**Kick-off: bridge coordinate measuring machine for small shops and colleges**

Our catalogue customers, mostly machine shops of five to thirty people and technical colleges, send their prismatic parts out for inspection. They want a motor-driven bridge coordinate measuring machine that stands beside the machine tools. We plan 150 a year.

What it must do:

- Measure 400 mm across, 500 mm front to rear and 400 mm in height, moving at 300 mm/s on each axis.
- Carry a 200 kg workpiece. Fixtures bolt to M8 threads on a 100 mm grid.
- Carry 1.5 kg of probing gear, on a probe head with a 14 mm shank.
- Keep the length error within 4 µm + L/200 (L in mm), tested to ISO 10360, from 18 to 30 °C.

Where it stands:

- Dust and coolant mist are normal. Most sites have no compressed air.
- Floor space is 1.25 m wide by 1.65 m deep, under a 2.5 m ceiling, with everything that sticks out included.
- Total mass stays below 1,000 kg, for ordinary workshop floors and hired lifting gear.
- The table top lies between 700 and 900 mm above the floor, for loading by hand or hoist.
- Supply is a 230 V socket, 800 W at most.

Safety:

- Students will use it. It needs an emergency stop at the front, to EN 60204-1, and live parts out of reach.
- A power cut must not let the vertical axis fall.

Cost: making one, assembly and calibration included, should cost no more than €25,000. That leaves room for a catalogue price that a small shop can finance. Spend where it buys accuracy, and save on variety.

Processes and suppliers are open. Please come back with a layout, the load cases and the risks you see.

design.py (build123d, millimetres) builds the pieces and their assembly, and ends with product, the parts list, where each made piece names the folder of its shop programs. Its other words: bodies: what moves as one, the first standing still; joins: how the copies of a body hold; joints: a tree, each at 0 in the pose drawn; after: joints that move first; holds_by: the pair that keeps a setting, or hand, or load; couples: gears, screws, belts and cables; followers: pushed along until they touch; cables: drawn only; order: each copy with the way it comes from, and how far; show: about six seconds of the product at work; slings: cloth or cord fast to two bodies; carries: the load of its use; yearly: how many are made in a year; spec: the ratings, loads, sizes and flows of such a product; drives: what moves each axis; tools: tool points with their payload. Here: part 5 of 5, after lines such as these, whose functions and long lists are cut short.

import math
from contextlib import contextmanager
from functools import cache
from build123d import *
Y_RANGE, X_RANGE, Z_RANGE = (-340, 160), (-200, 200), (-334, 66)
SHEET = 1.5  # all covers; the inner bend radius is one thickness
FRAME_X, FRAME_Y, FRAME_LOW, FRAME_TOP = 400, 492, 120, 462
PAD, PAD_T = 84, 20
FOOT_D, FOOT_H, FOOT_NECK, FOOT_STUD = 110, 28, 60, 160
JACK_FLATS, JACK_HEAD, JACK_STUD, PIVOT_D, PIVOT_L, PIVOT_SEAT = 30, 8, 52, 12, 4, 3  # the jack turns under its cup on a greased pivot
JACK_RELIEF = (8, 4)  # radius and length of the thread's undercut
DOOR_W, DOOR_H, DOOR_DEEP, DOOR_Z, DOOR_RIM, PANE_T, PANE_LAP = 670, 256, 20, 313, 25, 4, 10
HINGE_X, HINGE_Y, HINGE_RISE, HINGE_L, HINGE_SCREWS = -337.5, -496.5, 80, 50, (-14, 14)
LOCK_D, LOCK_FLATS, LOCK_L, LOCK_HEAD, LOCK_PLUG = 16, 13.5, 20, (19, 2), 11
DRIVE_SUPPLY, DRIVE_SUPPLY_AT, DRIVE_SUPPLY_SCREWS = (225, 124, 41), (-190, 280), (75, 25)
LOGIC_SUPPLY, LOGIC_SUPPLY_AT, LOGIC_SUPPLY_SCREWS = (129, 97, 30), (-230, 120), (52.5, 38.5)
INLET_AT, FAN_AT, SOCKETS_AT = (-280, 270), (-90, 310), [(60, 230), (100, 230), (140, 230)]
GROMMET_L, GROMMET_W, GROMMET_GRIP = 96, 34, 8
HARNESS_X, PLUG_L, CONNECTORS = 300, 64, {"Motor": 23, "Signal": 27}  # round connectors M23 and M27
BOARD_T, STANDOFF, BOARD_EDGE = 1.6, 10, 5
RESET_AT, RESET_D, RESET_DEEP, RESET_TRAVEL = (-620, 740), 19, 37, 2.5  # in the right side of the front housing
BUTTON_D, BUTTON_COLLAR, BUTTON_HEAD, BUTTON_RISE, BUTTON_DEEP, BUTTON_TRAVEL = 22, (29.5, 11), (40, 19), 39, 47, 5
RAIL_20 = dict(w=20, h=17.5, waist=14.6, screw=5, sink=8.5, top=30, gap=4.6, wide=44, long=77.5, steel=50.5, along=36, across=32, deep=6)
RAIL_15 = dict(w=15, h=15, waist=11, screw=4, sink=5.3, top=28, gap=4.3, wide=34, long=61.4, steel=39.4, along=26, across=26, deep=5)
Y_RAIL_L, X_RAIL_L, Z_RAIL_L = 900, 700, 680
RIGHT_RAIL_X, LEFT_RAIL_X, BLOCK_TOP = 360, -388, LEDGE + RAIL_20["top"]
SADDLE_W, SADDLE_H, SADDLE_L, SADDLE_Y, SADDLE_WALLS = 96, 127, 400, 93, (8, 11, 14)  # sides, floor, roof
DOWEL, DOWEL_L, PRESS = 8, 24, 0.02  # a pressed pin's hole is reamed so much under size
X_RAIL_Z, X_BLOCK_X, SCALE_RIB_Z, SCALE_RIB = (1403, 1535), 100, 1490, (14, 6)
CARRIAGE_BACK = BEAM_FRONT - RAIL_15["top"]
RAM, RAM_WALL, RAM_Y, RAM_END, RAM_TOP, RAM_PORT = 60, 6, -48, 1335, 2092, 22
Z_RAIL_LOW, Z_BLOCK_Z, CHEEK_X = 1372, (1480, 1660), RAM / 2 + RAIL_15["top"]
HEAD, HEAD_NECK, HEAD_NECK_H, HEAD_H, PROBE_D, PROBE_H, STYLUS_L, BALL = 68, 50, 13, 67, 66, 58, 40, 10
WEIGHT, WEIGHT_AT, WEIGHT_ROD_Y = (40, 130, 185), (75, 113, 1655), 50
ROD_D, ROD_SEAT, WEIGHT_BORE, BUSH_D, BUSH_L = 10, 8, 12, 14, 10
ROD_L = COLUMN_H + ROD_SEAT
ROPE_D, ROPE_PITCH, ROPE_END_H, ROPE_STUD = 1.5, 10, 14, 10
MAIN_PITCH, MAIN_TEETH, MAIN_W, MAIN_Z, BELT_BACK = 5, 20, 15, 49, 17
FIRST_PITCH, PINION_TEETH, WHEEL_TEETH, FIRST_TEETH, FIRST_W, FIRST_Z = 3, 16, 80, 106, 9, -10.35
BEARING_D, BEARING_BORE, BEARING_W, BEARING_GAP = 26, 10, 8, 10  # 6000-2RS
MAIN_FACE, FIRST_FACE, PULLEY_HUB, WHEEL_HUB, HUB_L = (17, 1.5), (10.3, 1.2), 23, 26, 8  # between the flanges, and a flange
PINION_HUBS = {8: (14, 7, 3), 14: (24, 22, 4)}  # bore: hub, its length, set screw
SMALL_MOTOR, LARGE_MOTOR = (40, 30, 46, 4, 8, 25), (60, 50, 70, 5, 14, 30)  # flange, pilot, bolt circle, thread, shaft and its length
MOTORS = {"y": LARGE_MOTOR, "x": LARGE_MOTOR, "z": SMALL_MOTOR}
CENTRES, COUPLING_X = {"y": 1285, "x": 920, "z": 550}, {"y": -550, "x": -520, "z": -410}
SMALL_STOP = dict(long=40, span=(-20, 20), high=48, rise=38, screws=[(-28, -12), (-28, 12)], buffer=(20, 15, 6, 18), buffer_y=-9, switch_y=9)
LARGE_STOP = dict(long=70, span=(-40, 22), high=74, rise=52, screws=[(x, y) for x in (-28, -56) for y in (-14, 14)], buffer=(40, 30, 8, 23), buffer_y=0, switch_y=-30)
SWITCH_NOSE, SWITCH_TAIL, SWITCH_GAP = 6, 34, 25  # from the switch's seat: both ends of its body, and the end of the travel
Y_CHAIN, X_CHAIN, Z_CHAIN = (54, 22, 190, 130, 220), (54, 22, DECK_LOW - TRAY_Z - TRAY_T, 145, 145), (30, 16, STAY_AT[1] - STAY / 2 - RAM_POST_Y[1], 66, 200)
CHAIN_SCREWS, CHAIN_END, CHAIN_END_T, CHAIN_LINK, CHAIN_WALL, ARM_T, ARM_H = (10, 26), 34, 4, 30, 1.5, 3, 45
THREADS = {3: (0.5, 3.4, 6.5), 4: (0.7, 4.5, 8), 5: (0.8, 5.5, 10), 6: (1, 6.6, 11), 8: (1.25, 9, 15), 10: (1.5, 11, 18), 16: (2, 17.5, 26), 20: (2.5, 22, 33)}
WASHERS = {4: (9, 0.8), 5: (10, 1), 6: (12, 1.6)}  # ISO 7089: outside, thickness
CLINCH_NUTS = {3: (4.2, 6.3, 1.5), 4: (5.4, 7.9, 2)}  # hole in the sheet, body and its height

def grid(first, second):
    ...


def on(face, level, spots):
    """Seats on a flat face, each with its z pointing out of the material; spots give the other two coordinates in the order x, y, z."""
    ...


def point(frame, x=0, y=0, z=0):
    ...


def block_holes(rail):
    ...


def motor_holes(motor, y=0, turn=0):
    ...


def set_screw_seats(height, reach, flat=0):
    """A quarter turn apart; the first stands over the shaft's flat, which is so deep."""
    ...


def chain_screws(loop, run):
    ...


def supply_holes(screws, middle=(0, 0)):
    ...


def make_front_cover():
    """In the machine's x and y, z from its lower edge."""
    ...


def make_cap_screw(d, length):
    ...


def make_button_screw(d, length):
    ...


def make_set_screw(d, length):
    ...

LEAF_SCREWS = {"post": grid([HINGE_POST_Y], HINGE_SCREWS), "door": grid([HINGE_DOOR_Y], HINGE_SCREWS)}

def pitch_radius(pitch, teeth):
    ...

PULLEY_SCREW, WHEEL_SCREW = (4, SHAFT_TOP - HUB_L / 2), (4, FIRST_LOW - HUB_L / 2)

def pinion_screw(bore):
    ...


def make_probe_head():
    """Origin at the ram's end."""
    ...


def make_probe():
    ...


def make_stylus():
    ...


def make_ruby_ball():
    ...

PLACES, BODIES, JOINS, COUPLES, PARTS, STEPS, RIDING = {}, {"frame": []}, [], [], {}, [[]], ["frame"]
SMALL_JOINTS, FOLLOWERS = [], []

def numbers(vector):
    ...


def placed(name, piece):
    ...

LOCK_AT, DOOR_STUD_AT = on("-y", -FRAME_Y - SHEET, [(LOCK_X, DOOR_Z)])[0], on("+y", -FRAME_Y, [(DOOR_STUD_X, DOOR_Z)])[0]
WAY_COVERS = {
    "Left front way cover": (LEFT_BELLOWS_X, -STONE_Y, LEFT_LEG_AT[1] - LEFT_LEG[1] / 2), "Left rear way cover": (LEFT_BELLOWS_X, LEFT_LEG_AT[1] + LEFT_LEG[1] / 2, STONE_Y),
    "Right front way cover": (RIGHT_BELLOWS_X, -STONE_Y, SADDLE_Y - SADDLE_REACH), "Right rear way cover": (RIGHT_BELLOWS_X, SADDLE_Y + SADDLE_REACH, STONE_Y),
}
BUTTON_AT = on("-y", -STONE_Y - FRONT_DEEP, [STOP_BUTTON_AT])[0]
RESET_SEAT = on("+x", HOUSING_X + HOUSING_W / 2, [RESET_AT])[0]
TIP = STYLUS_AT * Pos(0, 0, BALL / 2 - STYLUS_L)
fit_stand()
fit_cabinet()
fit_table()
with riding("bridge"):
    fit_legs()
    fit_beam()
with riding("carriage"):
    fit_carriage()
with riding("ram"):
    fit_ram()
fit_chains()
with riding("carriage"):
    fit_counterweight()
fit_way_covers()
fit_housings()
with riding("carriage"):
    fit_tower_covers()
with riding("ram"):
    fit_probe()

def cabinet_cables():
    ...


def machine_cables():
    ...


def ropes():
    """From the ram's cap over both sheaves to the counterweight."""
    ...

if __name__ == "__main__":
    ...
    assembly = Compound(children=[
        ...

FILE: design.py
        *placed("Front cover", make_front_cover()),  # Front cover
        *placed("Probe head", make_probe_head()),  # Probe head
        *placed("Probe", make_probe()),  # Probe
        *placed("Stylus", make_stylus()),  # Stylus
        *placed("Ruby ball", make_ruby_ball()),  # Ruby ball
        *placed("Button screw M3x4", make_button_screw(3, 4)),  # Button screw M3x4
        *placed("Button screw M3x5", make_button_screw(3, 5)),  # Button screw M3x5
        *placed("Button screw M3x6", make_button_screw(3, 6)),  # Button screw M3x6
        *placed("Button screw M3x8", make_button_screw(3, 8)),  # Button screw M3x8
        *placed("Button screw M3x10", make_button_screw(3, 10)),  # Button screw M3x10
        *placed("Button screw M4x6", make_button_screw(4, 6)),  # Button screw M4x6
        *placed("Button screw M4x8", make_button_screw(4, 8)),  # Button screw M4x8
        *placed("Button screw M4x20", make_button_screw(4, 20)),  # Button screw M4x20
        *placed("Button screw M4x25", make_button_screw(4, 25)),  # Button screw M4x25
        *placed("Button screw M4x30", make_button_screw(4, 30)),  # Button screw M4x30
        *placed("Button screw M4x35", make_button_screw(4, 35)),  # Button screw M4x35
        *placed("Button screw M5x12", make_button_screw(5, 12)),  # Button screw M5x12
        *placed("Button screw M5x16", make_button_screw(5, 16)),  # Button screw M5x16
        *placed("Cap screw M3x16", make_cap_screw(3, 16)),  # Cap screw M3x16
        *placed("Cap screw M4x8", make_cap_screw(4, 8)),  # Cap screw M4x8
        *placed("Cap screw M4x14", make_cap_screw(4, 14)),  # Cap screw M4x14
        *placed("Cap screw M4x16", make_cap_screw(4, 16)),  # Cap screw M4x16
        *placed("Cap screw M4x25", make_cap_screw(4, 25)),  # Cap screw M4x25
        *placed("Cap screw M4x30", make_cap_screw(4, 30)),  # Cap screw M4x30
        *placed("Cap screw M5x10", make_cap_screw(5, 10)),  # Cap screw M5x10
        *placed("Cap screw M5x16", make_cap_screw(5, 16)),  # Cap screw M5x16
        *placed("Cap screw M5x20", make_cap_screw(5, 20)),  # Cap screw M5x20
        *placed("Cap screw M5x25", make_cap_screw(5, 25)),  # Cap screw M5x25
        *placed("Cap screw M5x30", make_cap_screw(5, 30)),  # Cap screw M5x30
        *placed("Cap screw M5x40", make_cap_screw(5, 40)),  # Cap screw M5x40
        *placed("Cap screw M6x25", make_cap_screw(6, 25)),  # Cap screw M6x25
        *placed("Cap screw M6x30", make_cap_screw(6, 30)),  # Cap screw M6x30
        *placed("Cap screw M8x20", make_cap_screw(8, 20)),  # Cap screw M8x20
        *placed("Cap screw M8x30", make_cap_screw(8, 30)),  # Cap screw M8x30
        *placed("Cap screw M10x25", make_cap_screw(10, 25)),  # Cap screw M10x25
        *placed("Cap screw M10x30", make_cap_screw(10, 30)),  # Cap screw M10x30
        *placed("Cover screw M4x8", make_button_screw(4, 8)),  # Cover screw M4x8
        *placed("Cover screw M4x10", make_button_screw(4, 10)),  # Cover screw M4x10
        *placed("Set screw M3x4", make_set_screw(3, 4)),  # Set screw M3x4
        *placed("Set screw M4x6", make_set_screw(4, 6)),  # Set screw M4x6
        *placed("Set screw M5x20", make_set_screw(5, 20)),  # Set screw M5x20
        *placed("Set screw M5x30", make_set_screw(5, 30)),  # Set screw M5x30
    ])

WHITE, BLACK, CHARCOAL, ANODISED = "#d8d8d6 paint", "#181818 paint", "#323232 paint", "aluminium"
BAR, THIN, STEEL_SHEET, MILD = "aluminium 6061-T6", "aluminium 5052-H32", "steel DC01", "mild steel S235"


def made(material, finish, *names):
    return {name: {"folder": name.lower().replace(" ", "_"), "material": material, "finish": finish} for name in names}


def bought(what, material, finish, grams, threads=(), **words):
    return {"bought": what, "material": material, "finish": finish, "grams": grams, **({"threads": list(threads)} if threads else {}), **words}


def thread(seats, d, depth, male=False, pitch=None):
    return [{"male": male, "d": d, "pitch": pitch or THREADS[d][0], "from": numbers(seat.position), "to": numbers(point(seat, z=-depth))} for seat in seats]


def axial(level, d, depth, male=False, pitch=None):
    return thread([Pos(0, 0, level)], d, depth, male, pitch)


def standard_screws():
    """Those that hold the white covers have white heads."""
    norms, names = {"Cap": "ISO4762", "Button": "ISO7380", "Cover": "ISO7380", "Set": "ISO4026"}, [name.split() for name in PLACES if " screw M" in name]
    return {f"{kind} screw {size}": {"bought": f"{norms[kind]} {size}", **({"finish": WHITE} if kind == "Cover" else {})} for kind, _, size in names}


def guide(axis, rail, length, per_mm, grams):
    what = f"profile rail and carriage {rail['w']}, standard, {length} long"
    return {f"{axis} rail": bought(what, "bearing steel", "ground steel", round(per_mm * length)),
            f"{axis} block": bought(what, "bearing steel", "ground steel", grams, thread(on("+z", rail["top"], block_holes(rail)), rail["screw"], rail["deep"]))}


def servo(axis, words, grams):
    what, motor = f"servo motor 48 V {words}, 3000 rpm, with encoder", MOTORS[axis.lower()]
    return {f"{axis} motor": bought(what, "aluminium", "black paint", grams, thread(on("-z", 0, motor_holes(motor)), motor[3], 10)), f"{axis} motor rotor": bought(what, "steel", "steel", round(motor[4] ** 2 / 2))}


def connector(kind, words, grams):
    d = CONNECTORS[kind]
    return {f"{kind} socket": bought(f"round panel socket M{d}, {words}", "brass", "nickel", grams, axial(0, 20, 15, True, 1.5) + axial(20, d, 14, True, 1)),
            f"{kind} plug": bought(f"round cable plug M{d}, {words}", "brass", "nickel", 2 * grams, axial(20, d, 12, pitch=1))}


def polyurethane(stop, grams):
    d, long, size, stud = stop["buffer"]
    return bought(f"polyurethane buffer {d} x {long}, 90 Shore A, stud M{size}", "TPU", "black rubber", grams, axial(0, size, stud, True))


def toothed(profile, teeth, bore, grams, hub, screw):
    return bought(f"timing pulley HTD {profile}, {teeth} teeth, bore {bore}", "aluminium 6061", "aluminium", grams, thread(set_screw_seats(screw[1], hub / 2), screw[0], (hub - bore) / 2))


def energy_chain(chain, size, **grams):
    what = f"energy chain {chain[0]} x {chain[1]}, with steel end brackets"
    return {f"{size} chain end": bought(what, "steel", "zinc steel", round(chain[0] * chain[1] / 12), thread(on("-y", 0, grid(chain_screws(0, 0), [0])), 4, CHAIN_END_T)),
            **{f"{axis} chain": bought(what, "PA6", "black plastic", weight, flexible=True) for axis, weight in grams.items()}}


STOP_BUTTON, HINGE, FAN_NAME = "latching emergency stop button, 22 mm mount, two NC contacts", "butt hinge 50, for sheet metal doors", "axial fan 120 x 120 x 25, 24 V 4 W"
LIMIT_SWITCH = "limit switch M8 with sprung long-stroke plunger, 24 V, NC"
SOCKET, STYLUS = "M12 panel socket, 8 poles, 30 V 2 A", "stylus M4, with a ruby ball of 10"
LOCK, RESET = "cam lock 16 x 20, cam 30, 2 keys, keyed alike", "panel push button 19 mm, momentary, flush, 5 A"
POWER_48, POWER_24 = "enclosed power supply 48 V 600 W, 12.5 A, with terminal cover", "enclosed power supply 24 V 108 W, 4.5 A, with terminal cover"
PIECES = {
    **made(MILD, BLACK, "Post", "Hinge post", "Lock post", "Side rail", "Cross rail", "Bearer", "Thread pad"),
    **made(STEEL_SHEET, BLACK, "Side panel", "Front panel", "Rear panel", "Cabinet lid", "Left trough", "Right trough", "Bellows shelf"),
    **made(STEEL_SHEET, CHARCOAL, "Door frame"),
    **made(STEEL_SHEET, WHITE, "End cap", "Front housing", "Rear housing", "Nose"),
    **made("galvanised steel DX51D", "zinc steel", "Electronics plate", "Entry plate"),
    **made("acrylic", "#4a4c4b plastic", "Door pane"),
    **made("FR4", "green plastic", "Interface board", "Junction board"),
    **made("steel C45", "blackened steel", "Jack screw", "Cushion cup", "Drive shaft", "Return shaft", "Sheave axle"),
    **made("stainless steel 303", "stainless steel", "Rail insert", "Table insert"),
    **made("free-cutting steel 11SMnPb30", "blackened steel", "Lifting insert"),
    **made(MILD, "zinc steel", "Clamp bar", "Balance bar", "Counterweight"),
    **made(MILD, "blackened steel", "Guide shim"),
    **made("spring steel", "blackened steel", "Flexure"),
    **made("aluminium A356", "aluminium", "Carriage"),
    **made("aluminium 6063-T6", BLACK, "Way strip"),
    **made(THIN, WHITE, "Beam tray", "Hood", "Front cover", "Left tower side", "Right tower side"),
    **made(THIN, BLACK, "Left beam cover", "Right beam cover"),
    **made(THIN, ANODISED, "Chain arm"),
    **made(BAR, WHITE, "Right leg", "Left leg", "Foot plate", "Right leg cap", "Left leg cap", "Carriage side", "Tower top", "Floor block"),
    **made(BAR, BLACK, "Ram", "Probe flange", "Saddle", "Saddle end", "Beam end plate"),
    **made(BAR, ANODISED, "Left bulkhead", "Right bulkhead", "Rail shoe", "Leg shoe", "Beam", "Deck", "Column", "Tower stay", "Sheave bar", "Sheave", "Ram cap", "Ram post", "Drive plate", "X drive plate", "Y drive plate",
           "Motor spacer", "Tension plate", "Jack block", "Bearing housing", "Belt clamp", "Tongue", "Stop block", "Y stop block", "Long head bracket", "Short head bracket", "Y head arm"),
    **standard_screws(),
    **{name: {"bought": norm} for name, norm in (("Earth stud", "ISO4762 M4x16"), ("Switch nut", "ISO4035 M8"), ("Nut M4", "ISO4032 M4"), ("Anti-tilt bolt", "ISO4017 M20x60"), ("Dowel", f"ISO2338 {DOWEL}x{DOWEL_L}"),
                                                 ("Bearing inner ring", "BEARING 6000"), ("Bearing outer ring", "BEARING 6000"))},
    **{f"Washer M{d}": {"bought": f"ISO7089 M{d}"} for d in WASHERS},
    **{f"Clinch nut M{d}": {"bought": f"CLINCH M{d}"} for d in CLINCH_NUTS},
    "Lock nut": {"bought": "ISO4035 M20", "finish": "blackened steel"},
    "Granite": bought("black granite table 880 x 1170 x 275, drilled, with rail seats, kerb and scale face lapped to DIN 876 grade 0", "granite", "#303433 paint", 640000),
    "Levelling foot": bought("machine foot M20, base 110, 1000 kg", "steel", BLACK, 1900, axial(FOOT_STUD, 20, FOOT_STUD - FOOT_NECK, True)),
    "Cushion": bought("anti-vibration pad 80 x 12, 750 kg", "rubber NBR", "black rubber", 80),
    "Hinge fixed leaf": bought(HINGE, "steel", "blackened steel", 30),
    "Hinge moving leaf": bought(HINGE, "steel", "blackened steel", 24, thread(on("+x", 2.5, LEAF_SCREWS["door"]), 3, 2.5)),
    "Door catch": bought("magnetic catch, 3 kg", "ABS", "black plastic", 18),
    "Lock barrel": bought(LOCK, "zinc die-cast", CHARCOAL, 14, axial(0, LOCK_D, LOCK_L, True, 1)),
    "Lock plug": bought(LOCK, "zinc die-cast, with a zinc steel cam", CHARCOAL, 19),
    "Cam lock nut": bought("thin nut M16 x 1, 19 across flats", "zinc steel", "zinc steel", 2, axial(2.5, LOCK_D, 2.5, pitch=1)),
    "Weld stud": bought("weld stud M4 x 16, ISO 13918 PT, steel 4.8, copper plated", MILD, "copper plated steel", 1.4, axial(16, 4, 14, True)),
    "Controller": bought("three-axis measuring machine controller 24 V 40 W, with scale counters and probe interface", "steel", "light grey paint", 5500),
    "Amplifier": bought("servo amplifier 48 V, 7 A, 20 A peak, with quick-stop input", "aluminium", "dark grey paint", 600),
    "Contactor": bought("contactor 25 A, coil 24 V, with mirror contact", "PA6", "grey plastic", 380),
    "Brake chopper": bought("brake chopper 48 V with resistor, 50 W", "aluminium", "aluminium", 320),
    "Safety relay": bought("two-channel safety relay 24 V, with instant and delayed contacts and monitored reset", "PA6", "yellow plastic", 190),
    "Drive supply": bought(POWER_48, "aluminium", "aluminium", 980, thread(on("-z", 0, supply_holes(DRIVE_SUPPLY_SCREWS)), 4, 5)),
    "Logic supply": bought(POWER_24, "aluminium", "aluminium", 340, thread(on("-z", 0, supply_holes(LOGIC_SUPPLY_SCREWS)), 3, 4)),
    "Drive terminal cover": bought(POWER_48, "PC", "clear", 3),
    "Logic terminal cover": bought(POWER_24, "PC", "clear", 2),
    "Mains inlet": bought("mains inlet IEC C14 with switch and fuse, 250 V 10 A", "PA6", "black plastic", 30),
    "Inlet boot": bought("insulating boot for a mains inlet 27 x 47", "rubber EPDM", "black rubber", 13),
    "Fan frame": bought(FAN_NAME, "PBT-GF30", "black plastic", 102),
    "Fan rotor": bought(FAN_NAME, "PBT-GF30", "dark grey plastic", 70),
    "Panel socket": bought(SOCKET, "brass", "nickel", 21, axial(0, 16, 15, True, 1.5) + axial(4, 12, 9, pitch=1)),
    "Socket nut": bought(SOCKET, "brass", "nickel", 3, axial(3, 16, 3, pitch=1.5)),
    "Panel plug": bought("M12 cable plug, 8 poles, 30 V 2 A", "brass", "nickel", 25, axial(4, 12, 8, True, 1)),
    **connector("Motor", "4 power and 4 signal poles, 20 A", 50), **connector("Signal", "26 poles", 60),
    "Connector nut": bought("lock nut M20 x 1.5, for panel sockets", "brass", "nickel", 5, axial(3, 20, 3, pitch=1.5)),
    "Grommet": bought(f"split cable entry {GROMMET_L} x {GROMMET_W} with strain relief, for six cables", "rubber EPDM", "black rubber", 26),
    "Standoff": bought("brass board spacer M3 x 10, with stud", "brass", "brass", 2, axial(0, 3, 6, True) + axial(STANDOFF, 3, 6)),
    "Stop button body": bought(STOP_BUTTON, "PA6", "black plastic", 14, axial(0, BUTTON_D, 13, True, 1.5)),
    "Stop button head": bought(STOP_BUTTON, "PA6", "#c0282e plastic", 14),
    "Stop button nut": bought(STOP_BUTTON, "PA6", "grey plastic", 4, axial(-SHEET, BUTTON_D, 6, pitch=1.5)),
    "Stop button contacts": bought(STOP_BUTTON, "PA6", "grey plastic", 28),
    "Reset button body": bought(RESET, "stainless steel 304", "stainless steel", 22, axial(0, RESET_D, 16, True, 1)),
    "Reset button head": bought(RESET, "stainless steel 304", "stainless steel", 4),
    "Reset button nut": bought("thin nut M19 x 1, 22 across flats", "nickel brass", "nickel", 4, axial(3, RESET_D, 3, pitch=1)),
    **guide("Y", RAIL_20, Y_RAIL_L, 2.21, 300), **guide("X", RAIL_15, X_RAIL_L, 1.45, 180), **guide("Z", RAIL_15, Z_RAIL_L, 1.45, 180),
    # With their rotors of 0.5, 0.28 and 0.06 kg cm2 the motors see about 21, 16 and 24 times their own inertia
    **servo("Y", "400 W, 1.27 N m", 1200), **servo("X", "200 W, 0.64 N m", 800), **servo("Z", "100 W, 0.32 N m, spring brake 24 V 0.5 N m", 660),
    "Pulley": toothed("5M", MAIN_TEETH, BEARING_BORE, 41, PULLEY_HUB, PULLEY_SCREW),
    "Wheel": toothed("3M", WHEEL_TEETH, BEARING_BORE, 160, WHEEL_HUB, WHEEL_SCREW),
    "Small pinion": toothed("3M", PINION_TEETH, SMALL_MOTOR[4], 6, PINION_HUBS[8][0], pinion_screw(8)),
    "Large pinion": toothed("3M", PINION_TEETH, LARGE_MOTOR[4], 24, PINION_HUBS[14][0], pinion_screw(14)),
    "Short belt": bought(f"timing belt round-tooth 3 mm, 9 wide, endless, {FIRST_TEETH} teeth", "rubber", "black rubber", 6, flexible=True),
    **{f"{axis.upper()} belt": bought(f"timing belt round-tooth 5 mm, 15 wide, steel cords, {2 * c + MAIN_PITCH * MAIN_TEETH} long", "rubber", "black rubber", round(0.13 * c), flexible=True) for axis, c in CENTRES.items()},
    "Buffer": polyurethane(SMALL_STOP, 14), "Y buffer": polyurethane(LARGE_STOP, 70),
    "Limit switch": bought(LIMIT_SWITCH, "stainless steel", "stainless steel", 15, axial(SWITCH_NOSE, 8, SWITCH_NOSE + SWITCH_TAIL, True)),
    "Plunger": bought(LIMIT_SWITCH, "stainless steel", "stainless steel", 3),
    "Read head": bought("optical read head 5 V, 0.1 micron, RS-422", "zinc", "black paint", 25),
    **{f"{axis} scale": bought(f"steel tape scale 8 wide, self-adhesive, for {travel[1] - travel[0]} of travel", "stainless steel", "gold", 10) for axis, travel in zip("YXZ", (Y_RANGE, X_RANGE, Z_RANGE))},
    "Temperature sensor": bought("surface temperature sensor NTC 10k", "aluminium", "aluminium", 3),
    **{name: bought(f"flat bellows way cover {span[1] - span[0]} wide", "fabric", "#262827 plastic", 150, flexible=True) for name, (span, _, _) in WAY_COVERS.items()},
    "Beam bellows": bought("pleated bellows 387 x 217, 14 folds", "fabric", "#181818 plastic", 450, flexible=True),
    **energy_chain(Y_CHAIN, "Wide", Y=200, X=190), **energy_chain(Z_CHAIN, "Narrow", Z=90),
    "Brush strip": bought("self-adhesive brush strip, 66 long", "PA6", "black plastic", 3),
    "Guide rod": bought(f"ground shaft {ROD_D} f7 x {ROD_L}, one end tapped M6", "stainless steel 303", "ground steel", 425, axial(ROD_L, 6, 20)),
    "Guide bush": bought(f"sintered bronze bush {ROD_D} x {BUSH_D} x {BUSH_L}", "sintered bronze SINT-A50, oil-soaked", "brass", 5),
    "Rope end": bought(f"swaged threaded end M5 for wire rope {ROPE_D}, 7 x 19, 1.2 kN", "stainless steel", "stainless steel", 4, axial(0, 5, ROPE_STUD, True)),
    "Probe head": bought("probe head, shank 14, M8 socket", "aluminium", BLACK, 620, thread(on("-z", -HEAD_NECK_H - HEAD_H, [(0, 0)]), 8, 9)),
    "Probe": bought("touch-trigger probe M8, for M4 styli", "aluminium", BLACK, 250, axial(8, 8, 8, True) + thread(on("-z", -PROBE_H, [(0, 0)]), 4, 7)),
    "Stylus": bought(STYLUS, "stainless steel", "stainless steel", 8, axial(6, 4, 6, True)),
    "Ruby ball": bought(STYLUS, "ruby", "#401018 plastic", 2),
}
PIECES["Thread pad"]["threads"] = axial(PAD_T, 20, PAD_T)
PIECES["Jack screw"]["threads"] = axial(-JACK_HEAD - JACK_RELIEF[1], 20, JACK_STUD - JACK_RELIEF[1], True)

RATIO = WHEEL_TEETH / PINION_TEETH * 0.9 / pitch_radius(MAIN_PITCH, MAIN_TEETH) * 1000  # newtons at the slide for each N m of the motor, at 90 %
BELT_TORQUE = (0.8, 1.3)  # N m that the short belt bears on its pinion, steadily and briefly; the amplifiers are limited to it

product = {
    "name": "Moving-bridge coordinate measuring machine 400 x 500 x 400",
    "yearly": 150,
    "pieces": PIECES,
    "bodies": BODIES,
    "joins": JOINS,
    "joints": [
        {"name": "y", "type": "slide", "on": "frame", "moves": "bridge", "at": [RIGHT_RAIL_X, SADDLE_Y, BLOCK_TOP], "axis": [0, 1, 0], "range": list(Y_RANGE)},
        {"name": "x", "type": "slide", "on": "bridge", "moves": "carriage", "at": [0, CARRIAGE_BACK, sum(X_RAIL_Z) / 2], "axis": [1, 0, 0], "range": list(X_RANGE)},
        {"name": "z", "type": "slide", "on": "carriage", "moves": "ram", "at": [0, RAM_Y, sum(Z_BLOCK_Z) / 2], "axis": [0, 0, 1], "range": list(Z_RANGE)},
        *SMALL_JOINTS,
        {"name": "weight", "type": "slide", "on": "carriage", "moves": "weight", "at": list(WEIGHT_AT), "axis": [0, 0, 1], "range": [-Z_RANGE[1], -Z_RANGE[0]]},
        {"name": "door", "type": "hinge", "on": "frame", "moves": "door", "at": [HINGE_X, HINGE_Y, DOOR_Z], "axis": [0, 0, 1], "range": [-182, 0], "holds_by": ["Door catch-1", "Door frame-1"], "after": {"lock": 90}},
        {"name": "lock", "type": "hinge", "on": "door", "moves": "lock", "at": numbers(LOCK_AT.position), "axis": [0, -1, 0], "range": [0, 90], "holds_by": ["Lock barrel-1", "Lock plug-1"]},
        {"name": "stop button", "type": "slide", "on": "frame", "moves": "button", "at": numbers(BUTTON_AT.position), "axis": [0, 1, 0], "range": [0, BUTTON_TRAVEL]},
        {"name": "reset button", "type": "slide", "on": "frame", "moves": "reset", "at": numbers(RESET_SEAT.position), "axis": [-1, 0, 0], "range": [0, RESET_TRAVEL]},
        {"name": "fan", "type": "hinge", "on": "frame", "moves": "fan", "at": [FAN_AT[0], FRAME_Y, FAN_AT[1]], "axis": [0, 1, 0]},
    ],
    "couples": COUPLES,
    "followers": FOLLOWERS,
    "drives": [{"joint": axis, "by": PARTS[f"{axis} motor"], "rated": round(min(torque, BELT_TORQUE[0]) * RATIO, -1), "peak": round(min(3 * torque, BELT_TORQUE[1]) * RATIO, -1), "speed": 300, "brake": axis == "z"}
               for axis, torque in (("y", 1.27), ("x", 0.64), ("z", 0.32))],
    "tools": [{"on": "Ruby ball-1", "at": numbers(TIP.position), "payload_kg": 1.5}],
    # Bellows fold along their pleats and energy chains roll on their links; neither is ever taut
    "slings": [*[[f"{name}-1", "frame", "bridge"] for name in [*WAY_COVERS, "Y chain"]], *[[copy, "bridge", "carriage"] for copy in ("Beam bellows-1", "Beam bellows-2", "X chain-1")], ["Z chain-1", "carriage", "ram"]],
    # Mains, 230 V 4 A: inlet with switch, fuse and boot -> covered terminals of both supplies, three cores each, behind a door that only a key opens;
    # earth -> its own stud on the electronics plate, which is screwed into bare threads of the stand, and on to studs on the rear panel and the door.
    # 48 V 12.5 A: drive supply -> two contactors in series -> brake chopper and three amplifiers, 7 A each, 20 A for a second.
    # 24 V 4.5 A: logic supply -> controller, safety relay, interface board, fan.
    # 5 V 1 A: regulator on the interface board -> read heads and thermistors; the thermistors on the bridge have a return core of their own.
    # Y, X and Z motor with its encoder: amplifier 1, 2 and 3 -> M23 connector in the rear panel -> hybrid cable of 11, 4 x 1 mm2 and two pairs -> connector on the motor.
    # Z brake, 24 V 0.3 A: switch on the interface board -> two instant contacts of the safety relay -> terminals of amplifier 3 -> second pair of the Z motor's cable.
    # Limit switches, 24 V 5 mA: optocouplers on the interface board.
    # Y read head, Y limit switches, granite's temperature: junction board in the rear housing -> table cable -> M27 connector -> interface board -> controller.
    # X and Z read heads, Z limit switches, ram's temperature, probe: junction board on the deck -> X chain -> junction board on the tray,
    # where the X limit switches and the beam's temperature join -> trunk cable -> M27 connector -> interface board -> controller.
    # Stop button, category 1: both contacts -> M12 connector -> safety relay. Its instant contacts close the Z brake and open the amplifiers' quick-stop inputs,
    # so that the motors brake into the chopper (the bridge within 13 mm from full speed); 0.3 s later its delayed contacts drop both contactors. The controller is only told.
    # Reset button: two more cores of the stop button's cable -> mirror contacts of both contactors -> reset input of the safety relay.
    # Rear sockets: Ethernet and joystick box -> controller; workpiece sensor -> interface board.
    "cables": cabinet_cables() + machine_cables() + ropes(),
    "order": STEPS[0],
    "show": [
        {"move": {"y": -260, "x": -150, "z": 40}, "seconds": 1.2},
        {"move": {"z": -300}, "seconds": 1},
        {"move": {"x": 170}, "seconds": 1},
        {"move": {"y": 120, "z": -220}, "seconds": 1.3},
        {"move": {"x": -60, "z": -310}, "seconds": 0.8},
        {"move": {"y": 0, "x": 0, "z": 0}, "seconds": 1.1},
    ],
    "carries": [{"on": ["Granite-1"], "newtons": 2000}],
    "spec": {"grams": 880000, "volts": 230, "watts": 800},
}
